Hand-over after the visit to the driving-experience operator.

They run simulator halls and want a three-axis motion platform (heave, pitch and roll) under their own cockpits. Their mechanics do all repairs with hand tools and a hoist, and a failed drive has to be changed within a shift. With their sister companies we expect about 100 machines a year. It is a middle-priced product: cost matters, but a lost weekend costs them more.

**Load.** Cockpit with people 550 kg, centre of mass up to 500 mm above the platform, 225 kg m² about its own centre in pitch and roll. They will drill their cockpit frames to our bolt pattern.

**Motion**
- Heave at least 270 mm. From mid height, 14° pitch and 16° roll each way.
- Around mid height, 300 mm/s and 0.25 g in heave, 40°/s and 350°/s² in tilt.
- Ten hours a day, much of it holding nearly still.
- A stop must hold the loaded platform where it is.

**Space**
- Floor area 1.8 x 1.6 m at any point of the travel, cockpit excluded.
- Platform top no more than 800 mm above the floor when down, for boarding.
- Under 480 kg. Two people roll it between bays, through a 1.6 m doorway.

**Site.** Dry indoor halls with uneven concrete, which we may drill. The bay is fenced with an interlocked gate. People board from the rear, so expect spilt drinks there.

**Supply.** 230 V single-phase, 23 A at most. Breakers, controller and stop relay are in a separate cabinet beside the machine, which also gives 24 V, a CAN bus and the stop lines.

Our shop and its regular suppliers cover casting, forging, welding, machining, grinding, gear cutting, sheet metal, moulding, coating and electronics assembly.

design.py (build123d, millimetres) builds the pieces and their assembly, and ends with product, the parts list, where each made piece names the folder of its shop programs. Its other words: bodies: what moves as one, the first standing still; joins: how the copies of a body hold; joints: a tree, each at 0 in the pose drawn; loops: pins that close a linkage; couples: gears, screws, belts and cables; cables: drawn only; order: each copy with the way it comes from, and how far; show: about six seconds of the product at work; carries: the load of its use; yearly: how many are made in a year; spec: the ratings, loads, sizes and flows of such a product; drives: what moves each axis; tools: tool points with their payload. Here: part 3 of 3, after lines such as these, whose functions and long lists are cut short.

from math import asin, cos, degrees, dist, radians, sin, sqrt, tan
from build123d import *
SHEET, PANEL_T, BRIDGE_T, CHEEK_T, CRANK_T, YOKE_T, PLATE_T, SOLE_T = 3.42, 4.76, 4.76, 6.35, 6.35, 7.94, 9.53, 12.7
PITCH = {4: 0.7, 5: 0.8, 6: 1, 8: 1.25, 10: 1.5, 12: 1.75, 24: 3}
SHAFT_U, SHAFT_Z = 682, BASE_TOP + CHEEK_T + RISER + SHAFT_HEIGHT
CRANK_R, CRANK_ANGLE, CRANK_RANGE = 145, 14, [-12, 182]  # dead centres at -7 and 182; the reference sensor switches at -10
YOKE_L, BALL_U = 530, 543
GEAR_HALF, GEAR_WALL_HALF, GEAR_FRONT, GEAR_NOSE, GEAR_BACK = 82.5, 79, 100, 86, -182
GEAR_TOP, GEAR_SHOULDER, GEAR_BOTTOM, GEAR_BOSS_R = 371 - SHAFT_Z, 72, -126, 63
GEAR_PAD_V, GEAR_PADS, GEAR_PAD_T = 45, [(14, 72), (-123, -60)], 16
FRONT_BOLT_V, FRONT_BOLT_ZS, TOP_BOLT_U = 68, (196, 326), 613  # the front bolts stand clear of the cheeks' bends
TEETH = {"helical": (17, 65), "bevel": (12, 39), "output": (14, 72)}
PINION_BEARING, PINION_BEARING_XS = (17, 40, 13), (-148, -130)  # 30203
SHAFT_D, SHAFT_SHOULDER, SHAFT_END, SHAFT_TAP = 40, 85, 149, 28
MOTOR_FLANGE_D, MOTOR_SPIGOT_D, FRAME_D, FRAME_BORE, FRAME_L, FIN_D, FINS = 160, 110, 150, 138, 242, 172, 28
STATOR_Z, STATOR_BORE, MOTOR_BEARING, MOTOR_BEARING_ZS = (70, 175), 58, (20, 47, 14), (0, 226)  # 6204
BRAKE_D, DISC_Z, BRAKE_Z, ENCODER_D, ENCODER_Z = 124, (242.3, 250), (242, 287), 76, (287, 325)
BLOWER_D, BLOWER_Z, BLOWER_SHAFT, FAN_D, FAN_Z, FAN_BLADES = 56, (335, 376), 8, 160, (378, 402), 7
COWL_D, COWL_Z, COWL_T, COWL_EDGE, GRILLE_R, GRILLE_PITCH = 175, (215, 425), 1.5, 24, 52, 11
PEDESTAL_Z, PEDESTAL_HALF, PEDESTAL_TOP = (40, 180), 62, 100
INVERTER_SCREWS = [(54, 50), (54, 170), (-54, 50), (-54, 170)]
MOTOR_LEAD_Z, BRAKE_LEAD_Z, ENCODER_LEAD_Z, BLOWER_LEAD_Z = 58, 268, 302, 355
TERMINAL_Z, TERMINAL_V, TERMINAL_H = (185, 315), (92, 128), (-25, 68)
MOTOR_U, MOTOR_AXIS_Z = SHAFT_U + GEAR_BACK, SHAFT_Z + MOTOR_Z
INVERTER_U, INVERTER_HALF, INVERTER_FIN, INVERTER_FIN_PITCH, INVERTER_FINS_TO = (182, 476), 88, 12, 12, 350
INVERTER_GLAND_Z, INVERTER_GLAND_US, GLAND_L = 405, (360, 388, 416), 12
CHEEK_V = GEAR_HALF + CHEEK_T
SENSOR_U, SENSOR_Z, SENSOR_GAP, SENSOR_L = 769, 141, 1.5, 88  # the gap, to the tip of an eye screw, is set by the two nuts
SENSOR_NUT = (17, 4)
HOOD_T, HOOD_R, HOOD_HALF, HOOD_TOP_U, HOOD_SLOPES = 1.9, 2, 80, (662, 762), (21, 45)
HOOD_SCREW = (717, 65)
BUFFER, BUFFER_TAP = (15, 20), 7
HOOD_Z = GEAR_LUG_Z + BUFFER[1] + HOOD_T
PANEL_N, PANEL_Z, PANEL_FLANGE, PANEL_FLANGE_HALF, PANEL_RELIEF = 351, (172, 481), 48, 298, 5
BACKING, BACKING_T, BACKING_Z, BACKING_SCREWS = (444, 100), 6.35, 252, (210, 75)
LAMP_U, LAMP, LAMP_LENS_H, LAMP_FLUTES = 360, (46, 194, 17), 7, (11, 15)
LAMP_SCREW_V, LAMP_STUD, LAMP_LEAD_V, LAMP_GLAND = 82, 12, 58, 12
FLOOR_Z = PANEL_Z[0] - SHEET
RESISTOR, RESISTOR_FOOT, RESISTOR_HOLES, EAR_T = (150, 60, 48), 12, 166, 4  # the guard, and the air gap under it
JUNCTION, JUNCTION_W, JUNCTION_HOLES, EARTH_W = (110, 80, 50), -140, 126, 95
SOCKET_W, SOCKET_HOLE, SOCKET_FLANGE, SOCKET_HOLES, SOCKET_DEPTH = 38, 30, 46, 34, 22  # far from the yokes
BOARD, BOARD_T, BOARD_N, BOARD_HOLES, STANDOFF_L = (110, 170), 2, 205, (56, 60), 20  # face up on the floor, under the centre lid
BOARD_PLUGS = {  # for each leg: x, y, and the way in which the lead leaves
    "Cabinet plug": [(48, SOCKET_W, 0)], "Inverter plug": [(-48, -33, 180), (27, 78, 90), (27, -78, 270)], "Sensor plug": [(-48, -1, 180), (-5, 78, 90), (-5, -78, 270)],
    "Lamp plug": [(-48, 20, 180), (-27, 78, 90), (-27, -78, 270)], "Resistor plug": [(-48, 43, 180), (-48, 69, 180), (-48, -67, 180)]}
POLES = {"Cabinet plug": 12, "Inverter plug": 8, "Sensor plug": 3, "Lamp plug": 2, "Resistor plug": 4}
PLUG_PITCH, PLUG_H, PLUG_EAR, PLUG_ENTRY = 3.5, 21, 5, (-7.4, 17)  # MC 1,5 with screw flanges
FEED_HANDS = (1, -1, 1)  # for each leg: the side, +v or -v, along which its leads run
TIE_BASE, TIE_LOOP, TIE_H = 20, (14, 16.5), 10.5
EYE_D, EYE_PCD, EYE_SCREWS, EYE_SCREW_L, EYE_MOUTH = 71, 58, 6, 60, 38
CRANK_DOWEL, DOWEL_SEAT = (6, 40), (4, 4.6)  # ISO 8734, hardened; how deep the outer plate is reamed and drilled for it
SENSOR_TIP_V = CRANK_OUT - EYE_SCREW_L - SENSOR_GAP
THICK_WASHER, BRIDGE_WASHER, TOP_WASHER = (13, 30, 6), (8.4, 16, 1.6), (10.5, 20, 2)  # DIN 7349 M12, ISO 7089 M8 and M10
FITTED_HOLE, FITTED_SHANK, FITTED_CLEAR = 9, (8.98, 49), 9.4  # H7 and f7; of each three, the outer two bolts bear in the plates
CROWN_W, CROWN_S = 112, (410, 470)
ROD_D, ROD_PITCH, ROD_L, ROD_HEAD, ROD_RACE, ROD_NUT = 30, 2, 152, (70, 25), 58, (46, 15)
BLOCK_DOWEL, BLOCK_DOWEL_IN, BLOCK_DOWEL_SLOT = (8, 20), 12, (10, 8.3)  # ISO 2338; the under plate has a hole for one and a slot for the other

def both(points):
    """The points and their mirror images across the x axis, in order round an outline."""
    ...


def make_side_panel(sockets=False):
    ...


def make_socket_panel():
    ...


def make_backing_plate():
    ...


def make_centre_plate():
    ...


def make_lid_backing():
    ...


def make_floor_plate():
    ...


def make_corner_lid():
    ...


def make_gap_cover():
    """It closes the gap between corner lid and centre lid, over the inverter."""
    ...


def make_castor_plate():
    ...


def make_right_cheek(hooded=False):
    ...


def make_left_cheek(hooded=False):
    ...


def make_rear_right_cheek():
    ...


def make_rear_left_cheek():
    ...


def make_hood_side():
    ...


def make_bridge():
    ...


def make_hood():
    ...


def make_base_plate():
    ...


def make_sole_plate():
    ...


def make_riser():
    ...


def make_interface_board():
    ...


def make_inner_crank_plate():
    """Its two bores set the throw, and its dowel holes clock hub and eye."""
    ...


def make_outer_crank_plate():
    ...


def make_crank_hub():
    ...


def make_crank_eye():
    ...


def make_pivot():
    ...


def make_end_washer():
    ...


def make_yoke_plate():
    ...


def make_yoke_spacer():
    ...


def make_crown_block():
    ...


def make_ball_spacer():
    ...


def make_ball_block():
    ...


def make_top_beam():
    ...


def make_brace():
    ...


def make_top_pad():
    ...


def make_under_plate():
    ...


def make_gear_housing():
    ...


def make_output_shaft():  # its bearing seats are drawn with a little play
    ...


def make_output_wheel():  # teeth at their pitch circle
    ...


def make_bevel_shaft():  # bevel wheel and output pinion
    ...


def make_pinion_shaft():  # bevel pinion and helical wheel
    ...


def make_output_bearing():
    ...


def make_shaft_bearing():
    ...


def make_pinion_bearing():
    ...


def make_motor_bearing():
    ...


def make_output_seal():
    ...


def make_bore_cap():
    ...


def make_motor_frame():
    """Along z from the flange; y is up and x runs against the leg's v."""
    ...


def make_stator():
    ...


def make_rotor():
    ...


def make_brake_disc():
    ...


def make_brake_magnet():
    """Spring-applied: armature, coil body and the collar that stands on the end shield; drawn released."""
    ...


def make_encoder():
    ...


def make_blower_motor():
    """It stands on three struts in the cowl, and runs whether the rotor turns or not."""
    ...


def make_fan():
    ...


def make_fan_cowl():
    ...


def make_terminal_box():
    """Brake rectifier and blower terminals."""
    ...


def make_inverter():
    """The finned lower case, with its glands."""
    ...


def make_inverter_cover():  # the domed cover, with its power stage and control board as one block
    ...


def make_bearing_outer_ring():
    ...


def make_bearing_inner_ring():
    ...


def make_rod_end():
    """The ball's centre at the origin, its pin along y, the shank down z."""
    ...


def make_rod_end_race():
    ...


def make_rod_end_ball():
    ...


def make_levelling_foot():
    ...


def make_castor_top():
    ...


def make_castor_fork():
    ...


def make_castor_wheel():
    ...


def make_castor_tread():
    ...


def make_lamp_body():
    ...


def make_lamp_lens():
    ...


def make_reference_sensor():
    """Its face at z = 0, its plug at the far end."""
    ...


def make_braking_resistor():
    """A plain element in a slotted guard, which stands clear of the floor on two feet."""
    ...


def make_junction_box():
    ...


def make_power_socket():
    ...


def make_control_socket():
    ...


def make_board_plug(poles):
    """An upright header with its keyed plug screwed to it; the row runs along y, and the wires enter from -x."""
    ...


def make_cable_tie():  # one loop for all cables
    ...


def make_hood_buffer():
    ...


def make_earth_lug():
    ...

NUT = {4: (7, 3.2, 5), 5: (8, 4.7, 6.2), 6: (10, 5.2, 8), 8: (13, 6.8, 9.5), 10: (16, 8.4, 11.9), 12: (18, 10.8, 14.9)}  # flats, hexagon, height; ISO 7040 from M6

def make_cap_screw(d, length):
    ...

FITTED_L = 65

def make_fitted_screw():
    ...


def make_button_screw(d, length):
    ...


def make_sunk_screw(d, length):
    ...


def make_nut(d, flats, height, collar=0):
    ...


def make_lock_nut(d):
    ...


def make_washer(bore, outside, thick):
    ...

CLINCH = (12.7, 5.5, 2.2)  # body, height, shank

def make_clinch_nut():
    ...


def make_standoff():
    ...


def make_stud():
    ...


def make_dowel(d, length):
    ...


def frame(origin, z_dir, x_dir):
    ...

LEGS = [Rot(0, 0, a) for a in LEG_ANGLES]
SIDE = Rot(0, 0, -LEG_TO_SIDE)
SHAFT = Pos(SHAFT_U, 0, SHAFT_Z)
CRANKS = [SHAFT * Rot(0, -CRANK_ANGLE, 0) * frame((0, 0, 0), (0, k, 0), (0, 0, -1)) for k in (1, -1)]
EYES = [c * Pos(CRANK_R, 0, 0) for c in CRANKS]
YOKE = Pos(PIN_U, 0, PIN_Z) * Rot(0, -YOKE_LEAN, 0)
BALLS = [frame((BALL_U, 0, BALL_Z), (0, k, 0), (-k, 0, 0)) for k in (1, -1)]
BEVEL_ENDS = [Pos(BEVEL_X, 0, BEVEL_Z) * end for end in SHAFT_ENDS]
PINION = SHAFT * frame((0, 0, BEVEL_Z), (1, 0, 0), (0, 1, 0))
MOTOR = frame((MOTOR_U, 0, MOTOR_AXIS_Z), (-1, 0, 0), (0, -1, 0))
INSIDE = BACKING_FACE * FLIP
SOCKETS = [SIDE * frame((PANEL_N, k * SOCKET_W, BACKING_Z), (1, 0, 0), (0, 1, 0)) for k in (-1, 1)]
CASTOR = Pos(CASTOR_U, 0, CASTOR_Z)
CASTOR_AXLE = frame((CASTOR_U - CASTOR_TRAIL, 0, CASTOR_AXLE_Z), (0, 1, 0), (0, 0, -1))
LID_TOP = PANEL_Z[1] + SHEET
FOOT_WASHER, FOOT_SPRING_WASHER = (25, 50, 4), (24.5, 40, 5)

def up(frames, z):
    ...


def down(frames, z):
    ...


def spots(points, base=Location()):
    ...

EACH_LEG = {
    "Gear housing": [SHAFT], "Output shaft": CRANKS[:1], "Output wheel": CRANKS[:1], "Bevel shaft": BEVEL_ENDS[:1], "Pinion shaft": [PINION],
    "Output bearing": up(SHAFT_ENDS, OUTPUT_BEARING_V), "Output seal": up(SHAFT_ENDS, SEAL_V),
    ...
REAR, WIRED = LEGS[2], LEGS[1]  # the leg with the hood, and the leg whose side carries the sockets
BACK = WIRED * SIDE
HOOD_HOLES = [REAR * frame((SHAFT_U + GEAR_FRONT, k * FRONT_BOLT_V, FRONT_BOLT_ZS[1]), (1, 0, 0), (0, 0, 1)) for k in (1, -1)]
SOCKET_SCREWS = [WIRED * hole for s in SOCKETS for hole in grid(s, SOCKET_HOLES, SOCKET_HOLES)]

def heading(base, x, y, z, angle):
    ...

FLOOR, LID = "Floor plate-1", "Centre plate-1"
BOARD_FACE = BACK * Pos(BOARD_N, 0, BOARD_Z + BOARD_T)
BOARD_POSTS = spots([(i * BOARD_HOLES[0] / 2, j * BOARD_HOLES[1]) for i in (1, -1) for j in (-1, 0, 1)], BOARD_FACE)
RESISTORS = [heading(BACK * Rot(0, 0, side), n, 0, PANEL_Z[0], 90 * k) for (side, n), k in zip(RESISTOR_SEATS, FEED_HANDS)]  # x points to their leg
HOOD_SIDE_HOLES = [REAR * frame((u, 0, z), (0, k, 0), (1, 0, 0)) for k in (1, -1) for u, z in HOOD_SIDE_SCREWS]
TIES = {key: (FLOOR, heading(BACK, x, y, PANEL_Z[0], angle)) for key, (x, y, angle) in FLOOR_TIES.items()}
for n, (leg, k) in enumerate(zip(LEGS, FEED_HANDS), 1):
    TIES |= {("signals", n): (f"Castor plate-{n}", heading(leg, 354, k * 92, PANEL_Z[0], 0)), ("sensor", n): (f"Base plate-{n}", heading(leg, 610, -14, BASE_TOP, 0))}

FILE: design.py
PLACES = {name: [leg * place for leg in LEGS for place in places] for name, places in EACH_LEG.items()} | {
    **{f"{hand} cheek": [leg * SHAFT for leg in LEGS[:2]] for hand in ("Right", "Left")}, **{f"Rear {hand} cheek": [REAR * SHAFT] for hand in ("right", "left")},
    "Side panel": [leg * SIDE * Pos(PANEL_N, 0, PANEL_Z[0]) for leg in LEGS[::2]],
    "Socket panel": [BACK * Pos(PANEL_N, 0, PANEL_Z[0])],
    "Centre plate": [BACK * Pos(0, 0, PANEL_Z[1])], "Lid backing": [REAR * Pos(0, 0, PANEL_Z[1] - HOOD_T)], "Floor plate": [BACK * Pos(0, 0, FLOOR_Z)],
    "Lamp body": [heading(leg, LAMP_U, 0, LID_TOP, 90 - 90 * k) for leg, k in zip(LEGS, FEED_HANDS)],
    "Interface board": up([BOARD_FACE], -BOARD_T), "Stand-off": up(BOARD_POSTS, -BOARD_T - STANDOFF_L), "Board screw": BOARD_POSTS,
    **{name: [heading(BOARD_FACE, x, y, 0, angle + 180) for x, y, angle in plugs] for name, plugs in BOARD_PLUGS.items()},
    "Braking resistor": RESISTORS, "Resistor screw": [r * Pos(k * RESISTOR_HOLES / 2, 0, EAR_T) for r in RESISTORS for k in (1, -1)],
    "Power socket": [WIRED * SOCKETS[0]], "Control socket": [WIRED * SOCKETS[1]], "Socket screw": up(SOCKET_SCREWS, EAR_T), "Socket nut": down(SOCKET_SCREWS, -PANEL_T - BACKING_T),
    "Junction box": [WIRED * INSIDE * Pos(JUNCTION_W, 0, 0)],
    "Junction screw": [WIRED * INSIDE * Pos(JUNCTION_W + k * JUNCTION_HOLES / 2, 0, EAR_T) for k in (1, -1)],
    "Earth washer": [WIRED * INSIDE * Pos(EARTH_W, 0, 0)], "Earth lug": [heading(WIRED * INSIDE, EARTH_W, 0, 1, 90)], "Earth screw": [WIRED * INSIDE * Pos(EARTH_W, 0, 2)],
    "Cable tie": [place for _, place in TIES.values()],
    "Hood": [REAR * Pos(SHAFT_U, 0, HOOD_Z)], "Hood bolt": up(HOOD_HOLES, HOOD_T), "Hood nut": down(HOOD_HOLES, -GEAR_PAD_T),
    "Hood screw": up(spots(both([HOOD_SCREW]), REAR), HOOD_Z), "Hood buffer": up(spots(both([HOOD_SCREW]), REAR), HOOD_Z - HOOD_T),
    "Hood side": [REAR * SHAFT * frame((0, v, 0), (0, -1, 0), (1, 0, 0)) for v in (GEAR_HALF, HOOD_T - GEAR_HALF)],
    "Hood side screw": up(HOOD_SIDE_HOLES, CHEEK_V), "Hood side nut": down(HOOD_SIDE_HOLES, GEAR_HALF - HOOD_T),
}


def placed(name, piece):
    return [place * piece for place in PLACES[name]]


if __name__ == "__main__":
    assembly = Compound(children=[
        *placed("Gear housing", make_gear_housing()),  # Gear housing
        *placed("Output shaft", make_output_shaft()),  # Output shaft
        *placed("Output wheel", make_output_wheel()),  # Output wheel
        *placed("Bevel shaft", make_bevel_shaft()),  # Bevel shaft
        *placed("Pinion shaft", make_pinion_shaft()),  # Pinion shaft
        *placed("Output bearing", make_output_bearing()),  # Output bearing
        *placed("Output seal", make_output_seal()),  # Output seal
        *placed("Shaft bearing", make_shaft_bearing()),  # Shaft bearing
        *placed("Bore cap", make_bore_cap()),  # Bore cap
        *placed("Pinion bearing", make_pinion_bearing()),  # Pinion bearing
        *placed("Motor bearing", make_motor_bearing()),  # Motor bearing
        *placed("Motor frame", make_motor_frame()),  # Motor frame
        *placed("Stator", make_stator()),  # Stator
        *placed("Rotor", make_rotor()),  # Rotor
        *placed("Brake disc", make_brake_disc()),  # Brake disc
        *placed("Brake magnet", make_brake_magnet()),  # Brake magnet
        *placed("Encoder", make_encoder()),  # Encoder
        *placed("Blower motor", make_blower_motor()),  # Blower motor
        *placed("Fan", make_fan()),  # Fan
        *placed("Fan cowl", make_fan_cowl()),  # Fan cowl
        *placed("Terminal box", make_terminal_box()),  # Terminal box
        *placed("Inverter", make_inverter()),  # Inverter
        *placed("Inverter cover", make_inverter_cover()),  # Inverter cover
        *placed("Inverter screw", make_cap_screw(6, 20)),  # Inverter screw
        *placed("Right cheek", make_right_cheek()),  # Right cheek
        *placed("Left cheek", make_left_cheek()),  # Left cheek
        *placed("Rear right cheek", make_rear_right_cheek()),  # Rear right cheek
        *placed("Rear left cheek", make_rear_left_cheek()),  # Rear left cheek
        *placed("Riser", make_riser()),  # Riser
        *placed("Base plate", make_base_plate()),  # Base plate
        *placed("Sole plate", make_sole_plate()),  # Sole plate
        *placed("Sole screw", make_cap_screw(8, 20)),  # Sole screw
        *placed("Gearbox bolt", make_cap_screw(10, 80)),  # Gearbox bolt
        *placed("Gearbox nut", make_lock_nut(10)),  # Gearbox nut
        *placed("Front bolt", make_cap_screw(10, 40)),  # Front bolt
        *placed("Front nut", make_lock_nut(10)),  # Front nut
        *placed("Bridge", make_bridge()),  # Bridge
        *placed("Bridge washer", make_washer(*BRIDGE_WASHER)),  # Bridge washer
        *placed("Bridge screw", make_cap_screw(8, 20)),  # Bridge screw
        *placed("Bridge nut", make_clinch_nut()),  # Bridge nut
        *placed("Top washer", make_washer(*TOP_WASHER)),  # Top washer
        *placed("Top screw", make_cap_screw(10, 20)),  # Top screw
        *placed("Reference sensor", make_reference_sensor()),  # Reference sensor
        *placed("Sensor nut", make_nut(12, *SENSOR_NUT)),  # Sensor nut
        *placed("Levelling foot", make_levelling_foot()),  # Levelling foot
        *placed("Foot washer", make_washer(*FOOT_WASHER)),  # Foot washer
        *placed("Foot spring washer", make_washer(*FOOT_SPRING_WASHER)),  # Foot spring washer
        *placed("Foot nut", make_nut(24, 36, 21.5)),  # Foot nut
        *placed("Clinch nut", make_clinch_nut()),  # Clinch nut
        *placed("Wing screw", make_cap_screw(8, 20)),  # Wing screw
        *placed("Lid screw", make_cap_screw(8, 16)),  # Lid screw
        *placed("Floor screw", make_cap_screw(8, 16)),  # Floor screw
        *placed("Castor plate screw", make_cap_screw(8, 20)),  # Castor plate screw
        *placed("Backing plate", make_backing_plate()),  # Backing plate
        *placed("Backing screw", make_button_screw(5, 10)),  # Backing screw
        *placed("Braking resistor", make_braking_resistor()),  # Braking resistor
        *placed("Resistor screw", make_cap_screw(5, 10)),  # Resistor screw
        *placed("Corner lid", make_corner_lid()),  # Corner lid
        *placed("Gap cover", make_gap_cover()),  # Gap cover
        *placed("Lamp body", make_lamp_body()),  # Lamp body
        *placed("Lamp lens", make_lamp_lens()),  # Lamp lens
        *placed("Lamp nut", make_lock_nut(5)),  # Lamp nut
        *placed("Stand-off", make_standoff()),  # Stand-off
        *placed("Board screw", make_cap_screw(4, 10)),  # Board screw
        *placed("Castor plate", make_castor_plate()),  # Castor plate
        *placed("Castor top", make_castor_top()),  # Castor top
        *placed("Castor fork", make_castor_fork()),  # Castor fork
        *placed("Castor wheel", make_castor_wheel()),  # Castor wheel
        *placed("Castor tread", make_castor_tread()),  # Castor tread
        *placed("Castor screw", make_cap_screw(8, 16)),  # Castor screw
        *placed("Inner crank plate", make_inner_crank_plate()),  # Inner crank plate
        *placed("Outer crank plate", make_outer_crank_plate()),  # Outer crank plate
        *placed("Crank hub", make_crank_hub()),  # Crank hub
        *placed("Crank eye", make_crank_eye()),  # Crank eye
        *placed("Crank dowel", make_dowel(*CRANK_DOWEL)),  # Crank dowel
        *placed("Hub screw", make_cap_screw(8, 60)),  # Hub screw
        *placed("Hub nut", make_lock_nut(8)),  # Hub nut
        *placed("Eye screw", make_cap_screw(6, EYE_SCREW_L)),  # Eye screw
        *placed("Eye nut", make_lock_nut(6)),  # Eye nut
        *placed("Shaft washer", make_washer(*THICK_WASHER)),  # Shaft washer
        *placed("Shaft screw", make_cap_screw(12, 35)),  # Shaft screw
        *placed("Bearing outer ring", make_bearing_outer_ring()),  # Bearing outer ring
        *placed("Bearing inner ring", make_bearing_inner_ring()),  # Bearing inner ring
        *placed("Pivot", make_pivot()),  # Pivot
        *placed("End washer", make_end_washer()),  # End washer
        *placed("End screw", make_cap_screw(10, 20)),  # End screw
        *placed("Yoke plate", make_yoke_plate()),  # Yoke plate
        *placed("Yoke spacer", make_yoke_spacer()),  # Yoke spacer
        *placed("Crown block", make_crown_block()),  # Crown block
        *placed("Yoke screw", make_cap_screw(8, 65)),  # Yoke screw
        *placed("Yoke nut", make_lock_nut(8)),  # Yoke nut
        *placed("Pivot screw", make_fitted_screw()),  # Pivot screw
        *placed("Pivot nut", make_lock_nut(8)),  # Pivot nut
        *placed("Rod end", make_rod_end()),  # Rod end
        *placed("Rod end race", make_rod_end_race()),  # Rod end race
        *placed("Rod end ball", make_rod_end_ball()),  # Rod end ball
        *placed("Rod end nut", make_nut(ROD_D, *ROD_NUT)),  # Rod end nut
        *placed("Ball spacer", make_ball_spacer()),  # Ball spacer
        *placed("Ball block", make_ball_block()),  # Ball block
        *placed("Block dowel", make_dowel(*BLOCK_DOWEL)),  # Block dowel
        *placed("Ball washer", make_washer(*THICK_WASHER)),  # Ball washer
        *placed("Ball bolt", make_cap_screw(12, 140)),  # Ball bolt
        *placed("Ball nut", make_lock_nut(12)),  # Ball nut
        *placed("Top beam", make_top_beam()),  # Top beam
        *placed("Brace", make_brace()),  # Brace
        *placed("Brace screw", make_button_screw(8, 20)),  # Brace screw
        *placed("Brace nut", make_lock_nut(8)),  # Brace nut
        *placed("Top pad", make_top_pad()),  # Top pad
        *placed("Under plate", make_under_plate()),  # Under plate
        *placed("Pad screw", make_sunk_screw(8, 35)),  # Pad screw
        *placed("Pad nut", make_lock_nut(8)),  # Pad nut
        *placed("Block screw", make_sunk_screw(10, 60)),  # Block screw
        *placed("Block nut", make_lock_nut(10)),  # Block nut
        *placed("Side panel", make_side_panel()),  # Side panel
        *placed("Socket panel", make_socket_panel()),  # Socket panel
        *placed("Centre plate", make_centre_plate()),  # Centre plate
        *placed("Lid backing", make_lid_backing()),  # Lid backing
        *placed("Lid stud", make_stud()),  # Lid stud
        *placed("Lid nut", make_lock_nut(4)),  # Lid nut
        *placed("Floor plate", make_floor_plate()),  # Floor plate
        *placed("Interface board", make_interface_board()),  # Interface board
        *placed("Cabinet plug", make_board_plug(POLES["Cabinet plug"])),  # Cabinet plug
        *placed("Inverter plug", make_board_plug(POLES["Inverter plug"])),  # Inverter plug
        *placed("Sensor plug", make_board_plug(POLES["Sensor plug"])),  # Sensor plug
        *placed("Lamp plug", make_board_plug(POLES["Lamp plug"])),  # Lamp plug
        *placed("Resistor plug", make_board_plug(POLES["Resistor plug"])),  # Resistor plug
        *placed("Power socket", make_power_socket()),  # Power socket
        *placed("Control socket", make_control_socket()),  # Control socket
        *placed("Socket screw", make_cap_screw(4, 25)),  # Socket screw
        *placed("Socket nut", make_lock_nut(4)),  # Socket nut
        *placed("Junction box", make_junction_box()),  # Junction box
        *placed("Junction screw", make_cap_screw(5, 10)),  # Junction screw
        *placed("Earth lug", make_earth_lug()),  # Earth lug
        *placed("Earth washer", make_washer(5.3, 10, 1)),  # Earth washer
        *placed("Earth screw", make_cap_screw(5, 8)),  # Earth screw
        *placed("Cable tie", make_cable_tie()),  # Cable tie
        *placed("Hood", make_hood()),  # Hood
        *placed("Hood bolt", make_cap_screw(10, 35)),  # Hood bolt
        *placed("Hood nut", make_lock_nut(10)),  # Hood nut
        *placed("Hood screw", make_cap_screw(5, 8)),  # Hood screw
        *placed("Hood buffer", make_hood_buffer()),  # Hood buffer
        *placed("Hood side", make_hood_side()),  # Hood side
        *placed("Hood side screw", make_button_screw(5, 16)),  # Hood side screw
        *placed("Hood side nut", make_lock_nut(5)),  # Hood side nut
    ])

# ---------------------------------------------------------------- the product

BLACK, GEAR_GREY, STEEL = "#242628 paint", "#20242a paint", "stainless steel"
S235, S355, C45, ALLOY, GEAR_STEEL = "mild steel S235", "structural steel S355", "steel C45", "alloy steel 42CrMo4", "case-hardening steel 16MnCr5"
# Cheeks and bridges are of the cold-forming grade S355MC, EN 10149-2, which bends to a radius of one thickness
COATED = {S235: ["Side panel", "Socket panel", "Backing plate", "Centre plate", "Corner lid", "Castor plate", "Hood", "Riser",
                 "Top beam", "Brace", "Floor plate", "Lid backing", "Gap cover", "Hood side"],
          S355: ["Right cheek", "Left cheek", "Rear right cheek", "Rear left cheek", "Bridge",
                 "Base plate", "Sole plate", "Inner crank plate", "Outer crank plate", "Yoke plate", "Top pad", "Under plate"]}
BLACKENED = {C45: ["Crank hub", "Crank eye", "End washer", "Crown block", "Ball block"], ALLOY: ["Pivot", "Ball spacer"], "free-cutting steel 11SMnPb30": ["Yoke spacer"]}
# Screws are plated steel of class 10.9, and the faces that they grip by friction are kept free of powder. From M6 their lock nuts are full nuts of class 10.
STANDARD = {
    "ISO4762 M4x25": ["Socket screw"], "ISO4762 M5x8": ["Earth screw"], "ISO4762 M6x60": ["Eye screw"], "ISO10511 M4": ["Socket nut", "Lid nut"], "ISO7040 M5": ["Lamp nut", "Hood side nut"],
    "ISO4762 M8x60": ["Hub screw"], "ISO4762 M8x65": ["Yoke screw"], "ISO4762 M10x35": ["Hood bolt"], "ISO4762 M10x40": ["Front bolt"], "ISO4762 M10x80": ["Gearbox bolt"],
    "ISO4762 M12x140": ["Ball bolt"], "ISO7380 M5x16": ["Hood side screw"], "ISO7380 M8x20": ["Brace screw"],
    "ISO10642 M8x35": ["Pad screw"], "ISO10642 M10x60": ["Block screw"], "ISO2338 8x20": ["Block dowel"],
    "ISO7089 M8": ["Bridge washer"], "ISO7089 M10": ["Top washer"], "ISO4032 M24": ["Foot nut"], "STANDOFF M4x20": ["Stand-off"], "STUD M4x12": ["Lid stud"],
}
# Screws in tapped holes and clinch nuts are bought with a nylon patch on the thread, which still locks after a lid has been off and does not craze the junction box.
# The earth screw stays bare, on its serrated washer.
PATCH = "with nylon patch DIN 267-28"
PATCHED = {
    "ISO4762 M4x10": ["Board screw"], "ISO4762 M5x8": ["Hood screw"], "ISO4762 M5x10": ["Resistor screw", "Junction screw"], "ISO4762 M6x20": ["Inverter screw"],
    "ISO4762 M8x16": ["Lid screw", "Floor screw", "Castor screw"], "ISO4762 M8x20": ["Wing screw", "Bridge screw", "Sole screw", "Castor plate screw"],
    "ISO4762 M10x20": ["Top screw", "End screw"], "ISO4762 M12x35": ["Shaft screw"], "ISO7380 M5x10": ["Backing screw"],
}
STANDARD |= {f"{size} {PATCH}": names for size, names in PATCHED.items()}
LOCK_NUTS = {6: (2.5, ["Eye nut"]), 8: (5.5, ["Hub nut", "Yoke nut", "Pivot nut", "Brace nut", "Pad nut"]), 10: (10.5, ["Gearbox nut", "Front nut", "Hood nut", "Block nut"]),
             12: (16, ["Ball nut"])}  # size: grams, pieces
GEARMOTOR = ("helical-bevel gearbox 64:1, 600 N m, 1200 N m peak, case-hardened gears, shaft with ground splines, with 230 V 1.8 kW permanent-magnet servo motor"
             " (9 N m, 18.5 N m peak, 1900 rpm, 11 kg cm2), thermistor, 20 N m brake, encoder and separately driven 230 V 30 W blower")
INVERTER = "motor-mounted servo inverter 230 V 2.2 kW with power-factor correction, 15 A peak, quick-stop input, safe torque off and safe brake control"
ROD_END = "high-misalignment rod end, 26 degrees, bore 20, head 70 x 25, long shank M30x2, bronze race"
PIN_UNIT = "sealed PTFE-lined spherical plain bearing GE 25 UK-2RS 25x42x20"
CASTOR_UNIT, LAMP_UNIT = "swivel castor 112 x 40, 350 kg", "LED status lamp 24 V 2 W red, two M5 studs and cable gland"
UNITS = {  # piece: (finish, material, grams)
    GEARMOTOR: {
        "Gear housing": (GEAR_GREY, "cast iron", 19000), "Output shaft": ("blackened steel", "steel", 4900), "Output wheel": ("steel", GEAR_STEEL, 3600), "Bevel shaft": ("steel", GEAR_STEEL, 1450),
        "Pinion shaft": ("steel", GEAR_STEEL, 600), "Output bearing": ("steel", "steel", 550), "Output seal": ("black rubber", "rubber NBR", 60), "Shaft bearing": ("steel", "steel", 125),
        "Bore cap": ("black rubber", "rubber NBR", 15), "Pinion bearing": ("steel", "steel", 80), "Motor bearing": ("steel", "steel", 105), "Motor frame": (GEAR_GREY, "aluminium", 3800),
        "Stator": ("copper", "steel", 9500), "Rotor": ("steel", "steel", 2950), "Brake disc": ("brown plastic", "bakelite", 150), "Brake magnet": ("zinc steel", "steel", 2800),
        "Encoder": ("aluminium", "aluminium", 350), "Blower motor": ("black paint", "steel", 550), "Fan": ("black plastic", "PA6-GF30", 110),
        "Fan cowl": (GEAR_GREY, "steel", 900), "Terminal box": ("#3a3a38 paint", "aluminium", 600)},
    INVERTER: {"Inverter": ("#44433f paint", "aluminium", 2500), "Inverter cover": ("#3a3a46 paint", "aluminium", 2700)},
    ROD_END: {"Rod end": ("chrome", "steel", 900), "Rod end race": ("brass", "bronze", 160), "Rod end ball": ("steel", "steel", 410)},
    PIN_UNIT: {"Bearing outer ring": ("steel", "steel", 58), "Bearing inner ring": ("steel", "steel", 62)},
    CASTOR_UNIT: {"Castor top": ("zinc steel", "steel", 500), "Castor fork": ("zinc steel", "steel", 650), "Castor wheel": ("aluminium", "aluminium", 430),
                  "Castor tread": ("#b5222a plastic", "polyurethane", 90)},
    LAMP_UNIT: {"Lamp body": (BLACK, "aluminium", 170), "Lamp lens": ("#c8140f plastic", "PC", 45)},
    "levelling foot M24 x 150, pad 65": {"Levelling foot": (STEEL, "stainless steel", 1350)},
    "washer 25 x 50 x 4": {"Foot washer": (STEEL, "stainless steel", 46)},
    "spring washer DIN 127 M24": {"Foot spring washer": (STEEL, "stainless steel", 27)},
    "thick washer DIN 7349 M12": {"Shaft washer": ("zinc steel", "steel", 27), "Ball washer": ("zinc steel", "steel", 27)},
    "thin nut DIN 439 M30x2": {"Rod end nut": ("zinc steel", "steel", 115)},
    "self-clinching nut M8": {"Clinch nut": ("zinc steel", "steel", 4), "Bridge nut": ("zinc steel", "steel", 4)},
    **{f"lock nut ISO 7040 M{d}, class 10": {name: ("zinc steel", "steel", grams) for name in names} for d, (grams, names) in LOCK_NUTS.items()},
    "fitted socket cap screw M8 x 65, shank 9 f7 x 49, class 10.9": {"Pivot screw": ("zinc steel", "steel", 36)},
    "hardened and ground dowel pin ISO 8734 6 m6 x 40": {"Crank dowel": ("steel", "bearing steel 100Cr6", 8.8)},
    "inductive sensor M12x1, 4 mm range, flush, 24 V PNP with plug": {"Reference sensor": ("chrome", "brass", 45)},
    "thin nut M12x1 for sensors, 17 x 4": {"Sensor nut": ("chrome", "brass", 4.5)},
    "braking resistor 47 ohm 300 W in a slotted touch guard on feet, with thermal switch": {"Braking resistor": ("zinc steel", "steel", 750)},
    "junction box 250 V with terminals for three circuits of 32 A, and glands": {"Junction box": ("grey plastic", "PC V0", 260)},
    "keyed flange inlet socket 250 V, three circuits of 23 A (6 poles and PE), with rear cover and cord grip": {"Power socket": ("black plastic", "PA6-GF30 V0", 90)},
    "keyed flange socket 24 V 5 A, 12 poles": {"Control socket": ("black plastic", "PA6-GF30 V0", 60)},
    **{f"pluggable terminal MC 1,5, {poles} poles, 160 V 8 A: header and keyed plug with screw flanges": {name: ("green plastic", "PA6-GF30 V0", 1.2 * poles + 2)} for name, poles in POLES.items()},
    "serrated lock washer DIN 6798 A M5": {"Earth washer": ("zinc steel", "steel", 0.3)},
    "self-adhesive tie mount 20 x 20 with cable tie": {"Cable tie": ("black plastic", "PA6", 1.5)},
    "rubber buffer 15 x 20 with M5 insert": {"Hood buffer": ("black rubber", "rubber NBR", 7)},
    "ring terminal M5, 4 mm2, earth": {"Earth lug": ("zinc steel", "copper", 3)},
}


def thread(d, start, end, pitch=None, male=False):
    return {"male": male, "d": d, "pitch": pitch or PITCH[d], "from": list(start), "to": list(end)}


THREADS = {
    "Gear housing": [thread(10, (TOP_BOLT_U - SHAFT_U, 0, GEAR_TOP), (TOP_BOLT_U - SHAFT_U, 0, GEAR_TOP - 20))],
    "Output shaft": [thread(12, (0, 0, k * SHAFT_END), (0, 0, k * (SHAFT_END - SHAFT_TAP))) for k in (1, -1)],
    "Motor frame": [thread(6, (x, PEDESTAL_TOP, z), (x, PEDESTAL_TOP - 16, z)) for x, z in INVERTER_SCREWS],
    "Rod end": [thread(ROD_D, (0, 0, CROWN_S[1] + ROD_NUT[1] + 1 - YOKE_L), (0, 0, -ROD_L), ROD_PITCH, True)],
    "Rod end nut": [thread(ROD_D, (0, 0, 0), (0, 0, ROD_NUT[1]), ROD_PITCH)],
    "Levelling foot": [thread(24, (0, 0, 46), (0, 0, 190), male=True)],
    **{name: [thread(8, (0, 0, -CLINCH[2]), (0, 0, CLINCH[1]))] for name in ("Clinch nut", "Bridge nut")},
    **{name: [thread(d, (0, 0, 0), (0, 0, NUT[d][1]))] for d, (_, names) in LOCK_NUTS.items() for name in names},
    "Pivot screw": [thread(8, (0, 0, -FITTED_SHANK[1] - 1), (0, 0, -FITTED_L), male=True)],
    "Hood buffer": [thread(5, (0, 0, 0), (0, 0, -BUFFER_TAP))],
    "Reference sensor": [thread(12, (0, 0, 0), (0, 0, -50), 1, True)],
    "Sensor nut": [thread(12, (0, 0, 0), (0, 0, SENSOR_NUT[1]), 1)],
    "Lamp body": [thread(5, (0, k * LAMP_SCREW_V, 0), (0, k * LAMP_SCREW_V, -LAMP_STUD), male=True) for k in (1, -1)],
}
PIECES = {name: {"folder": name.lower().replace(" ", "_"), "material": material, "finish": finish}
          for finish, family in ((BLACK, COATED), ("blackened steel", BLACKENED), ("green", {"FR4": ["Interface board"]})) for material, names in family.items() for name in names}
PIECES |= {name: {"bought": size, "finish": STEEL if name == "Foot nut" else "zinc steel"} for size, names in STANDARD.items() for name in names}
PIECES |= {name: {"bought": unit, "finish": finish, "material": material, "grams": grams} | ({"threads": THREADS[name]} if name in THREADS else {})
           for unit, parts in UNITS.items() for name, (finish, material, grams) in parts.items()}
NUMBERS = (1, 2, 3)


def of(leg, *names, part=slice(None)):
    """The copies of these pieces in one leg."""
    return [f"{name}-{(leg - 1) * len(EACH_LEG[name]) + k + 1}" for name in names for k in range(len(EACH_LEG[name]))[part]]


def every(*names):
    return [f"{name}-{k + 1}" for name in names for k in range(len(PLACES[name]))]


def half(name, hand):
    """The copies on the +v (0) or -v (1) side."""
    count = len(EACH_LEG[name]) // 2
    return slice(hand * count, (hand + 1) * count)


def point(place, p=(0, 0, 0)):
    return [round(c, 4) for c in (place * Pos(*p)).position]


def way(place, d=(0, 0, 1)):
    return [round(c, 6) for c in (place * Pos(*d)).position - place.position]


def place_of(copy):
    name, _, number = copy.rpartition("-")
    return PLACES[name][int(number) - 1]


def put(copies, travel, along=(0, 0, 1)):
    """Steps that bring the copies in along an axis of their own; those that come the same way go in together."""
    steps = {}
    for copy in copies:
        steps.setdefault(tuple(way(place_of(copy), along)), []).append(copy)
    return [{"put": names, "from": list(d), "travel": travel} for d, names in steps.items()]


def group(name, first, *steps):
    return {"group": name, "steps": [{"put": first}, *(step for some in steps for step in some)]}


def bring(name, direction, travel):
    return [{"put": ["@" + name], "from": direction, "travel": travel}]


DOWN = (0, 0, -1)
PANELS = ["Side panel-1", "Socket panel-1", "Side panel-2"]
CHEEKS = [("Right cheek-1", "Left cheek-1"), ("Right cheek-2", "Left cheek-2"), ("Rear right cheek-1", "Rear left cheek-1")]
TIED = [[copy, host, "glue"] for copy, (host, _) in zip(every("Cable tie"), TIES.values())]


def ties(host):
    return put([copy for copy, on, _ in TIED if on == host], 10)


def hood_side_steps(n, hand):
    if LEGS[n - 1] is not REAR:
        return []
    three = slice(3 * hand, 3 * hand + 3)
    return [*put(every("Hood side")[hand:hand + 1], 8, (0, 0, 1 - 2 * hand)), *put(every("Hood side screw")[three], 20), *put(every("Hood side nut")[three], 15)]


def corner_steps(n):
    leg, nuts, (right, left) = LEGS[n - 1], of(n, "Sensor nut"), CHEEKS[n - 1]
    return [
        group(f"base {n}", of(n, "Base plate"), put(of(n, "Sole plate"), 20, DOWN), put(of(n, "Sole screw"), 25), ties(f"Base plate-{n}")),
        group(f"left cheek {n}", [left], put(of(n, "Bridge nut", part=half("Bridge nut", 1)), 10), hood_side_steps(n, 1)),
        group(f"right cheek {n}", [right], put(of(n, "Bridge nut", part=half("Bridge nut", 0)), 10), hood_side_steps(n, 0),
              put(nuts[:1], 15), put(of(n, "Reference sensor"), 40, DOWN), put(nuts[1:], 20)),
        group(f"corner {n}", of(n, *UNITS[GEARMOTOR]),
              put(of(n, "Riser"), 30, DOWN), *[[{"put": of(n, "Gearbox nut", part=half("Gearbox nut", hand)), "from": way(leg, (0, 1 - 2 * hand, 0)), "travel": 40}] for hand in (0, 1)],
              *[[{"put": of(n, "Front nut", part=half("Front nut", hand)), "from": way(leg, (0, 1 - 2 * hand, 0)), "travel": 40}] for hand in (0, 1)],
              bring(f"right cheek {n}", way(leg, (0, 1, 0)), 160), bring(f"left cheek {n}", way(leg, (0, -1, 0)), 120), put(of(n, "Front bolt"), 45),
              bring(f"base {n}", list(DOWN), 40), put(of(n, "Gearbox bolt"), 85), put(of(n, "Bridge"), 40), put(of(n, "Bridge washer"), 10), put(of(n, "Bridge screw"), 25),
              put(of(n, "Inverter"), 60), put(of(n, "Inverter screw"), 90), put(of(n, "Inverter cover"), 45),
              put(of(n, "Levelling foot"), 105, DOWN), put(of(n, "Foot washer"), 85), put(of(n, "Foot spring washer"), 85), put(of(n, "Foot nut"), 85))]


def dock_steps(n):
    """A corner hangs level from a hoist, by the top screw's hole and the bridge's upper window. Its wings centre on the panels' wings as in a vee."""
    return [{"put": [f"@corner {n}"], "path": [way(LEGS[n - 1], (8, 0, 0)), [0, 0, 520]]}, *put(of(n, "Wing screw"), 25), *put(of(n, "Top washer"), 10), *put(of(n, "Top screw"), 25)]


def panel_steps(n):
    sockets = [put(every("Junction box"), 20), put(every("Junction screw"), 15), put(every("Earth washer"), 15), put(every("Earth lug"), 15), put(every("Earth screw"), 15),
               put(every("Power socket", "Control socket"), 30), put(every("Socket screw"), 30), put(every("Socket nut"), 15)] if LEGS[n - 1] is WIRED else []
    return [group(f"panel {n}", PANELS[n - 1:n], put(of(n, "Clinch nut"), 10), put(of(n, "Backing plate"), 60, DOWN), put(of(n, "Backing screw"), 15), *sockets),
            group(f"castor {n}", of(n, "Castor plate"), [{"put": of(n, *UNITS[CASTOR_UNIT]), "from": list(DOWN), "travel": 20}], put(of(n, "Castor screw"), 170),
                  ties(f"Castor plate-{n}"))]


def lid_steps(n):
    return [group(f"lid {n}", of(n, "Corner lid"), [{"put": [f"{name}-{n}" for name in UNITS[LAMP_UNIT]], "from": [0, 0, 1], "travel": 20}],
                  put(of(n, "Lamp nut"), 20)), *bring(f"lid {n}", [0, 0, 1], 30)]


def crank_steps(n, hand):
    """Hub and eye take their dowels, and the eye its bearing, alone on the press; the crank is then stacked on slip fits,
    and drawn onto the spline by a stud in the shaft's thread."""
    one = lambda *names: [copy for name in names for copy in of(n, name, part=half(name, hand))]
    name, hub, eye = (f"{what} {n}{'ab'[hand]}" for what in ("crank", "hub", "eye"))
    dowels, outward = one("Crank dowel"), way(place_of(one("Crank hub")[0]))
    return [group(hub, one("Crank hub"), put(dowels[:1], 45)),
            group(eye, one("Crank eye"), put(one("Bearing outer ring", "Bearing inner ring"), 25), put(dowels[1:], 45)),
            group(name, one("Inner crank plate"), bring(hub, outward, 40), bring(eye, outward, 40),
                  put(one("Outer crank plate"), 15), put(one("Hub screw", "Eye screw"), 65), put(one("Hub nut", "Eye nut"), 20),
                  put(one("Pivot"), 40), put(one("End washer"), 35), put(one("End screw"), 45)),
            *bring(name, outward, 75), *put(one("Shaft washer"), 15), *put(one("Shaft screw"), 40)]


def yoke_steps(n):
    """The yoke is stacked on its pivots: the fitted screws guide the outer plate onto the flats, and the inner plate follows on the same screws."""
    (back, front), yoke = of(n, "Yoke plate"), LEGS[n - 1] * YOKE
    return [group(f"yoke {n}", [front], put(of(n, "Yoke screw", "Pivot screw"), 70), put(of(n, "Yoke spacer", "Crown block"), 65, DOWN),
                  put(of(n, "Rod end nut"), 20), [{"put": of(n, *UNITS[ROD_END]), "from": way(yoke), "travel": 115}]),
            *bring(f"yoke {n}", way(yoke, (1, 0, 0)), 70),
            *({"put": copies, "path": [way(yoke, (-25, 0, 0)), way(yoke, (0, 0, 420))]} for copies in ([back], of(n, "Pivot nut"), of(n, "Yoke nut")))]


def fork_steps(n):
    """Each block takes its dowel alone on the press. The blocks are stacked on the ball before the frame comes down on the dowels; the ball bolt is tightened before the blocks' nuts."""
    steps = put(of(n, "Ball spacer"), 30)
    for side, copy, dowel in zip("ab", of(n, "Ball block"), of(n, "Block dowel")):
        steps += [group(f"block {n}{side}", [copy], put([dowel], 20)), *bring(f"block {n}{side}", way(place_of(copy)), 30)]
    return [*steps, *put(of(n, "Ball washer"), 15), *put(of(n, "Ball bolt"), 145)]


def into_channel(nuts):
    """Nuts that reach their screws through the open side of a top beam."""
    steps = []
    for nut in nuts:
        at = place_of(nut)
        outward = max((Vector(way(leg * SIDE, (1, 0, 0))) for leg in LEGS), key=at.position.dot)
        steps.append({"put": [nut], "path": [[16 * c for c in way(at)], list(outward * -110)]})
    return steps


HIDDEN_PAD_NUTS = [nut for n in NUMBERS for nut in of(n, "Pad nut", part=slice(2, 4))]

ORDER = [
    *(step for n in NUMBERS for step in corner_steps(n) + panel_steps(n)),
    group("board", every("Interface board"), put(every(*POLES), 10)),
    group("floor", [FLOOR], put(every("Stand-off"), 25, DOWN), bring("board", [0, 0, 1], 15), put(every("Board screw"), 30), put(every("Braking resistor"), 20),
          put(every("Resistor screw"), 70), ties(FLOOR)),
    # The hull is bolted up on the bench, upside down, and then stands on its own castors
    group("hull", ["@floor"], *(bring(f"panel {n}", [0, 0, 1], 100) for n in NUMBERS), put(every("Floor screw"), 20),
          *(bring(f"castor {n}", list(DOWN), 80) for n in NUMBERS), put(every("Castor plate screw"), 25)),
    {"put": ["@hull"]}, *(step for n in NUMBERS for step in dock_steps(n)), *(step for n in NUMBERS for step in lid_steps(n)),
    group("centre lid", [LID], put(every("Lid stud"), 15, DOWN), put(every("Lid backing"), 15, DOWN), put(every("Lid nut"), 15)),
    *bring("centre lid", [0, 0, 1], 50), *put(every("Gap cover"), 30), *put(every("Lid screw"), 20),
    group("hood", every("Hood"), put(every("Hood buffer"), 25, DOWN), put(every("Hood screw"), 15)), *bring("hood", [0, 0, 1], 80),
    *({"put": [nut], "from": way(REAR, (0, k, 0)), "travel": 40} for nut, k in zip(every("Hood nut"), (1, -1))), *put(every("Hood bolt"), 40),
    *(step for n in NUMBERS for hand in (0, 1) for step in crank_steps(n, hand)), *(step for n in NUMBERS for step in yoke_steps(n) + fork_steps(n)),
    group("top frame", every("Brace", "Under plate"), put(every("Top beam"), 150, (1, 0, 0)), put(every("Brace screw"), 25), into_channel(every("Brace nut")),
          put(every("Top pad"), 20), put(every("Pad screw"), 40), into_channel(HIDDEN_PAD_NUTS), put([c for c in every("Pad nut") if c not in HIDDEN_PAD_NUTS], 90)),
    *bring("top frame", [0, 0, 1], 90), *put(every("Block screw"), 65), *put(every("Ball nut"), 35),
    *({"put": of(n, "Block nut", part=half("Block nut", hand)), "path": [[0, 0, -25], way(LEGS[n - 1], (0, 150 - 300 * hand, 0))]} for n in NUMBERS for hand in (0, 1)),
]

BODIES, JOINTS, COUPLES, JOINS = {"chassis": []}, [], [], [*TIED]
YOKE_RANGE = [-181, 11]  # as far as the linkage takes it


def hinge(name, on, copies, place, **more):
    BODIES[name] = copies
    JOINTS.append({"name": name, "type": "hinge", "on": on, "moves": name, "at": point(place), "axis": way(place), **more})


for n, leg in zip(NUMBERS, LEGS):
    hinge(f"crank {n}", "chassis", of(n, "Output shaft", "Output wheel", "Crank dowel", "Inner crank plate", "Outer crank plate", "Crank hub", "Crank eye", "Hub screw", "Hub nut",
                                     "Eye screw", "Eye nut", "Shaft washer", "Shaft screw", "Bearing outer ring"), leg * CRANKS[0], range=CRANK_RANGE)
    hinge(f"yoke {n}", f"crank {n}", of(n, "Bearing inner ring", "Pivot", "End washer", "End screw", "Yoke plate", "Yoke spacer", "Crown block", "Yoke screw", "Yoke nut",
                                       "Pivot screw", "Pivot nut", "Rod end", "Rod end race", "Rod end nut"), leg * EYES[0], range=YOKE_RANGE)
    hinge(f"bevel shaft {n}", "chassis", of(n, "Bevel shaft"), leg * BEVEL_ENDS[0])
    hinge(f"pinion shaft {n}", "chassis", of(n, "Pinion shaft"), leg * PINION * Pos(0, 0, PINION_BEARING_XS[1]))
    hinge(f"rotor {n}", "chassis", of(n, "Rotor", "Brake disc"), leg * MOTOR * Pos(0, 0, STATOR_Z[0]))
    hinge(f"fan {n}", "chassis", of(n, "Fan"), leg * MOTOR * Pos(0, 0, sum(FAN_Z) / 2))
    hinge(f"castor swivel {n}", "chassis", of(n, "Castor fork"), leg * CASTOR * Pos(0, 0, -20))
    hinge(f"castor wheel {n}", f"castor swivel {n}", of(n, "Castor wheel", "Castor tread"), leg * CASTOR_AXLE)
    for follows, drive, stage, sense, pair in (("bevel shaft", "crank", "output", -1, ("Bevel shaft", "Output wheel")), ("pinion shaft", "bevel shaft", "bevel", -1, ("Pinion shaft", "Bevel shaft")),
                                               ("rotor", "pinion shaft", "helical", 1, ("Rotor", "Pinion shaft"))):
        COUPLES.append({"follows": f"{follows} {n}", "drive": f"{drive} {n}", "ratio": sense * TEETH[stage][1] / TEETH[stage][0], "between": of(n, *pair), "unit": True})
    JOINS += [[nut, PANELS[n - 1], "press"] for nut in of(n, "Clinch nut")] + [[*of(n, "Lid stud"), LID, "press"]]
    JOINS += [[nut, cheek, "press"] for hand, cheek in enumerate(CHEEKS[n - 1]) for nut in of(n, "Bridge nut", part=half("Bridge nut", hand))]
    JOINS += [[a, b, "press"] for pair in (("Bearing outer ring", "Crank eye"), ("Bearing inner ring", "Pivot"), ("Block dowel", "Ball block")) for a, b in zip(of(n, pair[0]), of(n, pair[1]))]
    JOINS += [[a, b, "press"] for k, name in enumerate(("Crank hub", "Crank eye")) for a, b in zip(of(n, "Crank dowel")[k::2], of(n, name))]
    JOINS += [[hub, *of(n, "Output shaft"), "press"] for hub in of(n, "Crank hub")]
JOINS += [[copy, FLOOR, "press"] for copy in every("Stand-off")]
JOINS += [[copy, "Interface board-1", "solder"] for copy in every(*POLES)]  # only the header is soldered; its plug pulls out
BODIES["top frame"] = every("Top beam", "Brace", "Brace screw", "Brace nut", "Top pad", "Under plate", "Pad screw", "Pad nut", "Block screw", "Block nut", "Ball block",
                            "Block dowel", "Ball spacer", "Ball washer", "Ball bolt", "Ball nut", "Rod end ball")
JOINTS.append({"name": "ball 3", "type": "ball", "on": "yoke 3", "moves": "top frame", "at": point(REAR * BALLS[0]), "axis": way(REAR * BALLS[0]),
               "range": {"tilt": [-22, 22], "lean": [-22, 22], "turn": [-36, 36]}})


def cable(d, finish, *legs):
    """A cable on the chassis through (frame, point, direction)."""
    return {"d": d, "finish": finish + " rubber", "through": [["chassis", point(f, p), way(f, Vector(t).normalized())] for f, p, t in legs]}


def gland(leg, k, which):
    return leg, (INVERTER_GLAND_US[which], k * (INVERTER_HALF + GLAND_L), INVERTER_GLAND_Z), (0, -k, 0)


def riser(leg, k, which, *heights):
    """Upright beside the motor, and into a gland of the inverter."""
    return [*((leg, (INVERTER_GLAND_US[which], k * RISER_V, z), UP) for z in (*heights, INVERTER_GLAND_Z - RISER_BEND)), gland(leg, k, which)]


def board_plug(name, n):
    return PLACES[name][n - 1], (PLUG_ENTRY[0], 0, PLUG_ENTRY[1]), (-1, 0, 0)


def tied(name, n, y=0, z=0):
    return TIES[name, n][1], (0, y, TIE_H + z), (1, 0, 0)


def level(x, y, z, angle):
    """A point over the floor, by n and w of the sockets' side, and the way in which the cable runs."""
    return BACK, (x, y, z), (cos(radians(angle)), sin(radians(angle)), 0)


# Rails. The cabinet, which is left out, holds the 25 A breaker, the contactor, a 20 A fuse for each drive, the 24 V supply, the controller and the stop relay.
#   230 V: each drive has a circuit of its own from that fuse, through two 23 A poles of the power socket, 7 x 2.5 mm2 to the junction box and 3 x 2.5 mm2
#     to its inverter, which draws 19 A at peak torque and full speed. So the chassis bears all three peaks at once.
#     The controller holds their sum to 22 A, which leaves 1 A of the supply's 23 A for the cabinet itself: heave at 0.3 g and 340 mm/s draws 19 A in all, and the hardest tilt 17 A.
#   Earth: socket to box, box to the lug on the chassis, and a core in each lead to inverter, motor, terminal box and resistor.
#   24 V, 1.2 A: control socket to the interface board (blade fuse 2 A), on to the inverters' logic, the reference sensors and the lamps.
# Each motor: 3 x 230 V, 6 A rated, 12.5 A peak, from its inverter (15 A peak) through the pedestal. Its thermistor: the inverter's input, the same way.
# Each brake: the inverter's safe brake output, and each blower: its auxiliary 230 V output, by one mains cable to the terminal box.
# Each encoder: the inverter's encoder input, by a screened cable and a gland of its own on the motor's other side.
# Each braking resistor: the inverter's chopper, 3 kW peak. Its thermal switch: a lead to the board, where the three lie in series with the contactor's 24 V coil,
#   through two poles of the control socket; a hot resistor or a broken lead takes the mains off all drives and brakes.
# Each reference sensor: its plug on the board, and on to an input of its inverter. Lamps: the board's transistor.
# Stop buttons: the stop relay drops the wired quick-stop line, and the inverters ramp down; 0.3 s later it drops both torque-off lines, which also cut the brake coils
#   without software, and then the contactor. The three lines run beside the CAN bus from socket to board to inverters.
# No cable crosses a joint, and none is fixed to the centre lid, which lifts off over the board.
UP, RISER_BEND = (0, 0, 1), 35
RISER_V, LAID_Z = INVERTER_HALF + GLAND_L + RISER_BEND, PANEL_Z[0] + TIE_H
BACKING_N = PANEL_N - PANEL_T - BACKING_T
BOX_TOP, BOX_FACE, BOX_N, BOX_END = BACKING_Z + JUNCTION[1] / 2, BACKING_N - JUNCTION[2], BACKING_N - JUNCTION[2] / 2, JUNCTION_W + JUNCTION[0] / 2
SOCKET_BACK = PANEL_N - SOCKET_DEPTH
LANES = {"Inverter plug": (2.8, 0), "Sensor plug": (-3.8, -2), "Lamp plug": (-3.4, 2.7)}  # in a tie that three leads share
CABLES = [
    cable(13, "black", level(SOCKET_BACK, -SOCKET_W, BACKING_Z, 180), level(BOX_FACE, -SOCKET_W, 258, 180), level(245, -84, 268, 270), level(BOX_FACE, -130, 274, 0)),
    cable(4, "green", (BACK, (BACKING_N - 4, EARTH_W, BACKING_Z + 20), UP), level(330, 55, 312, 270), level(326, -75, 316, 270), (BACK, (326, -97, BOX_TOP), DOWN)),
    cable(9, "black", board_plug("Cabinet plug", 1), (BACK, (295, SOCKET_W, 230), (1, 0, 2)), level(SOCKET_BACK, SOCKET_W, BACKING_Z, 0)),
    cable(10, "black", level(BOX_FACE, -112, 222, 180), tied("mains out", 1), level(140, -104, LAID_Z, 150), tied("mains across", 1), level(-80, -88, LAID_Z, 215), tied("mains in", 1),
          level(-305, -RISER_V, 190, 180), *riser(LEGS[0], 1, 0, 245)),
    cable(10, "black", level(BOX_N - 6, BOX_END, 222, 90), tied("mains out", 2), level(282, 150, 184, 90), *riser(WIRED, -1, 0, 260)),
    cable(10, "black", (BACK, (BOX_N, -178, BOX_TOP), UP), (REAR, (INVERTER_GLAND_US[0] - 14, RISER_V + 20, 356), (0.5, -0.7, 1)), gland(REAR, 1, 0)),
]
THERMAL_WAYS = [[level(70, 24, 186, 180), tied("thermal", 1), level(-115, 60, LAID_Z, 165)],
                [level(90, 42, 188, 190), tied("thermal", 2), level(0, 185, LAID_Z, 90)],
                [level(95, -44, 197, 155), level(25, -46, 194, 200), tied("thermal", 3), level(-8, -190, LAID_Z, 270)]]
for n, leg, k, resistor in zip(NUMBERS, LEGS, FEED_HANDS, RESISTORS):
    motor, end = leg * MOTOR, RESISTOR[0] / 2
    lead = lambda plug: [board_plug(plug, n), *(tied(name, n, k * LANES[plug][0], LANES[plug][1]) for name in ("signals across", "signals in", "signals") if (name, n) in TIES)]
    CABLES += [
        cable(10, "orange", (motor, (0, PEDESTAL_TOP, MOTOR_LEAD_Z), (0, -1, 0)), (motor, (0, FRAME_BORE / 2 - 8, MOTOR_LEAD_Z), (0, -1, 0))),
        cable(5, "black", (motor, (BRAKE_D / 2, 0, BRAKE_LEAD_Z), (1, 0, 0)), (motor, (TERMINAL_V[0], 0, BRAKE_LEAD_Z), (1, 0, 0))),
        cable(5, "black", (motor, (BLOWER_D / 2, 0, BLOWER_LEAD_Z), (1, 0, 0)), (motor, (56, 0, 328), DOWN), (motor, (84, 0, ENCODER_LEAD_Z), (1, 0, 0)),
              (motor, (TERMINAL_V[0], 0, ENCODER_LEAD_Z), (1, 0, 0))),
        cable(8, "black", (leg, (MOTOR_U - TERMINAL_Z[0], -106, 290), (1, 0, 0)), (leg, (356, -109, 298), (1, -0.2, 0.4)), *riser(leg, -1, 1)),
        cable(6, "grey", (motor, (-ENCODER_D / 2, 0, ENCODER_LEAD_Z), (-1, 0, 0)), (motor, (-COWL_D / 2, 0, ENCODER_LEAD_Z), (-1, 0, 0)), (motor, (-110, 0, ENCODER_LEAD_Z - 24), DOWN),
              (leg, (340, 110, 278), (1, 0, 0.25)), *riser(leg, 1, 1)),
        cable(8, "black", (resistor, (end, 0, 46), (1, 0, 0)), (leg, (345, -k * 150, 218), (1, 0, 0)), *riser(leg, -k, 2, 290)),
        cable(4, "black", board_plug("Resistor plug", n), *THERMAL_WAYS[n - 1], (resistor, (end + 32, k * 30, 20), (0, -k, 0.15)), (resistor, (end, 0, 26), (-1, 0, 0))),
        cable(8, "black", *lead("Inverter plug"), *riser(leg, k, 2, 255)),
        cable(4, "black", *lead("Lamp plug"), (leg, (434, k * 108, 260), UP), (leg, (434, k * 108, 430), UP), (leg, (405, k * 78, 468), (-1, -k * 0.7, 0)),
              (leg, (LAMP_U + 13, k * LAMP_LEAD_V, PANEL_Z[1] - 13), (-1, 0, 0)), (leg, (LAMP_U, k * LAMP_LEAD_V, PANEL_Z[1]), UP)),
        cable(5, "black", *lead("Sensor plug"), (leg, (462, k * 60, 178), (1, -k * 0.6, -0.3)), (leg, (502, k * 36, 152), (1, -k * 0.6, -0.5)), tied("sensor", n),
              (leg, (SENSOR_U - 24, -14, SENSOR_Z), (1, 0, 0)), (leg, (SENSOR_U, SENSOR_TIP_V - SENSOR_L, SENSOR_Z), (0, 1, 0))),
    ]


def cranks(*angles):
    return {f"crank {n}": a for n, a in zip(NUMBERS, angles)}


PAYLOAD, RATED, PEAK, SPEED = 550, 540, 1100, 178
product = {
    "name": "Three-axis motion simulator platform",
    "yearly": 100,  # built to order; an estimate
    "pieces": PIECES,
    "bodies": BODIES,
    "joins": JOINS,
    "joints": JOINTS,
    "loops": [{"type": "ball", "between": [f"yoke {n}", "top frame"], "at": point(LEGS[n - 1] * BALLS[0]), "axis": way(LEGS[n - 1] * BALLS[0])} for n in (1, 2)],
    "couples": COUPLES,  # the gears are inside the bought gearbox, and drawn without teeth
    # 9 N m, and 18.5 at peak, up to 1900 rpm, through 63.9:1 at 94 %; under its blower the motor gives the rated torque at standstill too.
    "drives": [{"joint": f"crank {n}", "by": of(n, "Stator", "Rotor"), "rated": RATED, "peak": PEAK, "speed": SPEED, "brake": True} for n in NUMBERS],
    # The cockpit's 550 kg are bolted to the three pads, a third on each; their common centre is the platform's reference centre, in the open middle of the frame.
    "tools": [{"on": pad, "at": point(place_of(pad), (0, 0, PLATE_T)), "payload_kg": PAYLOAD / len(LEGS)} for pad in every("Top pad")],
    "carries": [{"on": every("Top pad"), "newtons": round(PAYLOAD * 9.81)}],
    "cables": CABLES,
    "order": ORDER,
    "show": [{"move": cranks(170, 170, 170), "seconds": 1.4}, {"move": cranks(85, 85, 85), "seconds": 0.7}, {"move": cranks(45, 45, 135), "seconds": 0.6},
             {"move": cranks(135, 135, 45), "seconds": 0.8}, {"move": cranks(140, 35, 85), "seconds": 0.8}, {"move": cranks(35, 140, 85), "seconds": 0.8},
             {"move": cranks(0, 0, 0), "seconds": 1.1}],
    # The size is the footprint, and the watts are the supply's limit of 23 A at 230 V
    "spec": {"size": [1554, 1444, None], "grams": 427000, "volts": 230, "watts": 5290, "loads": [{"joint": "crank 3", "newton_metres": PEAK}]},
}
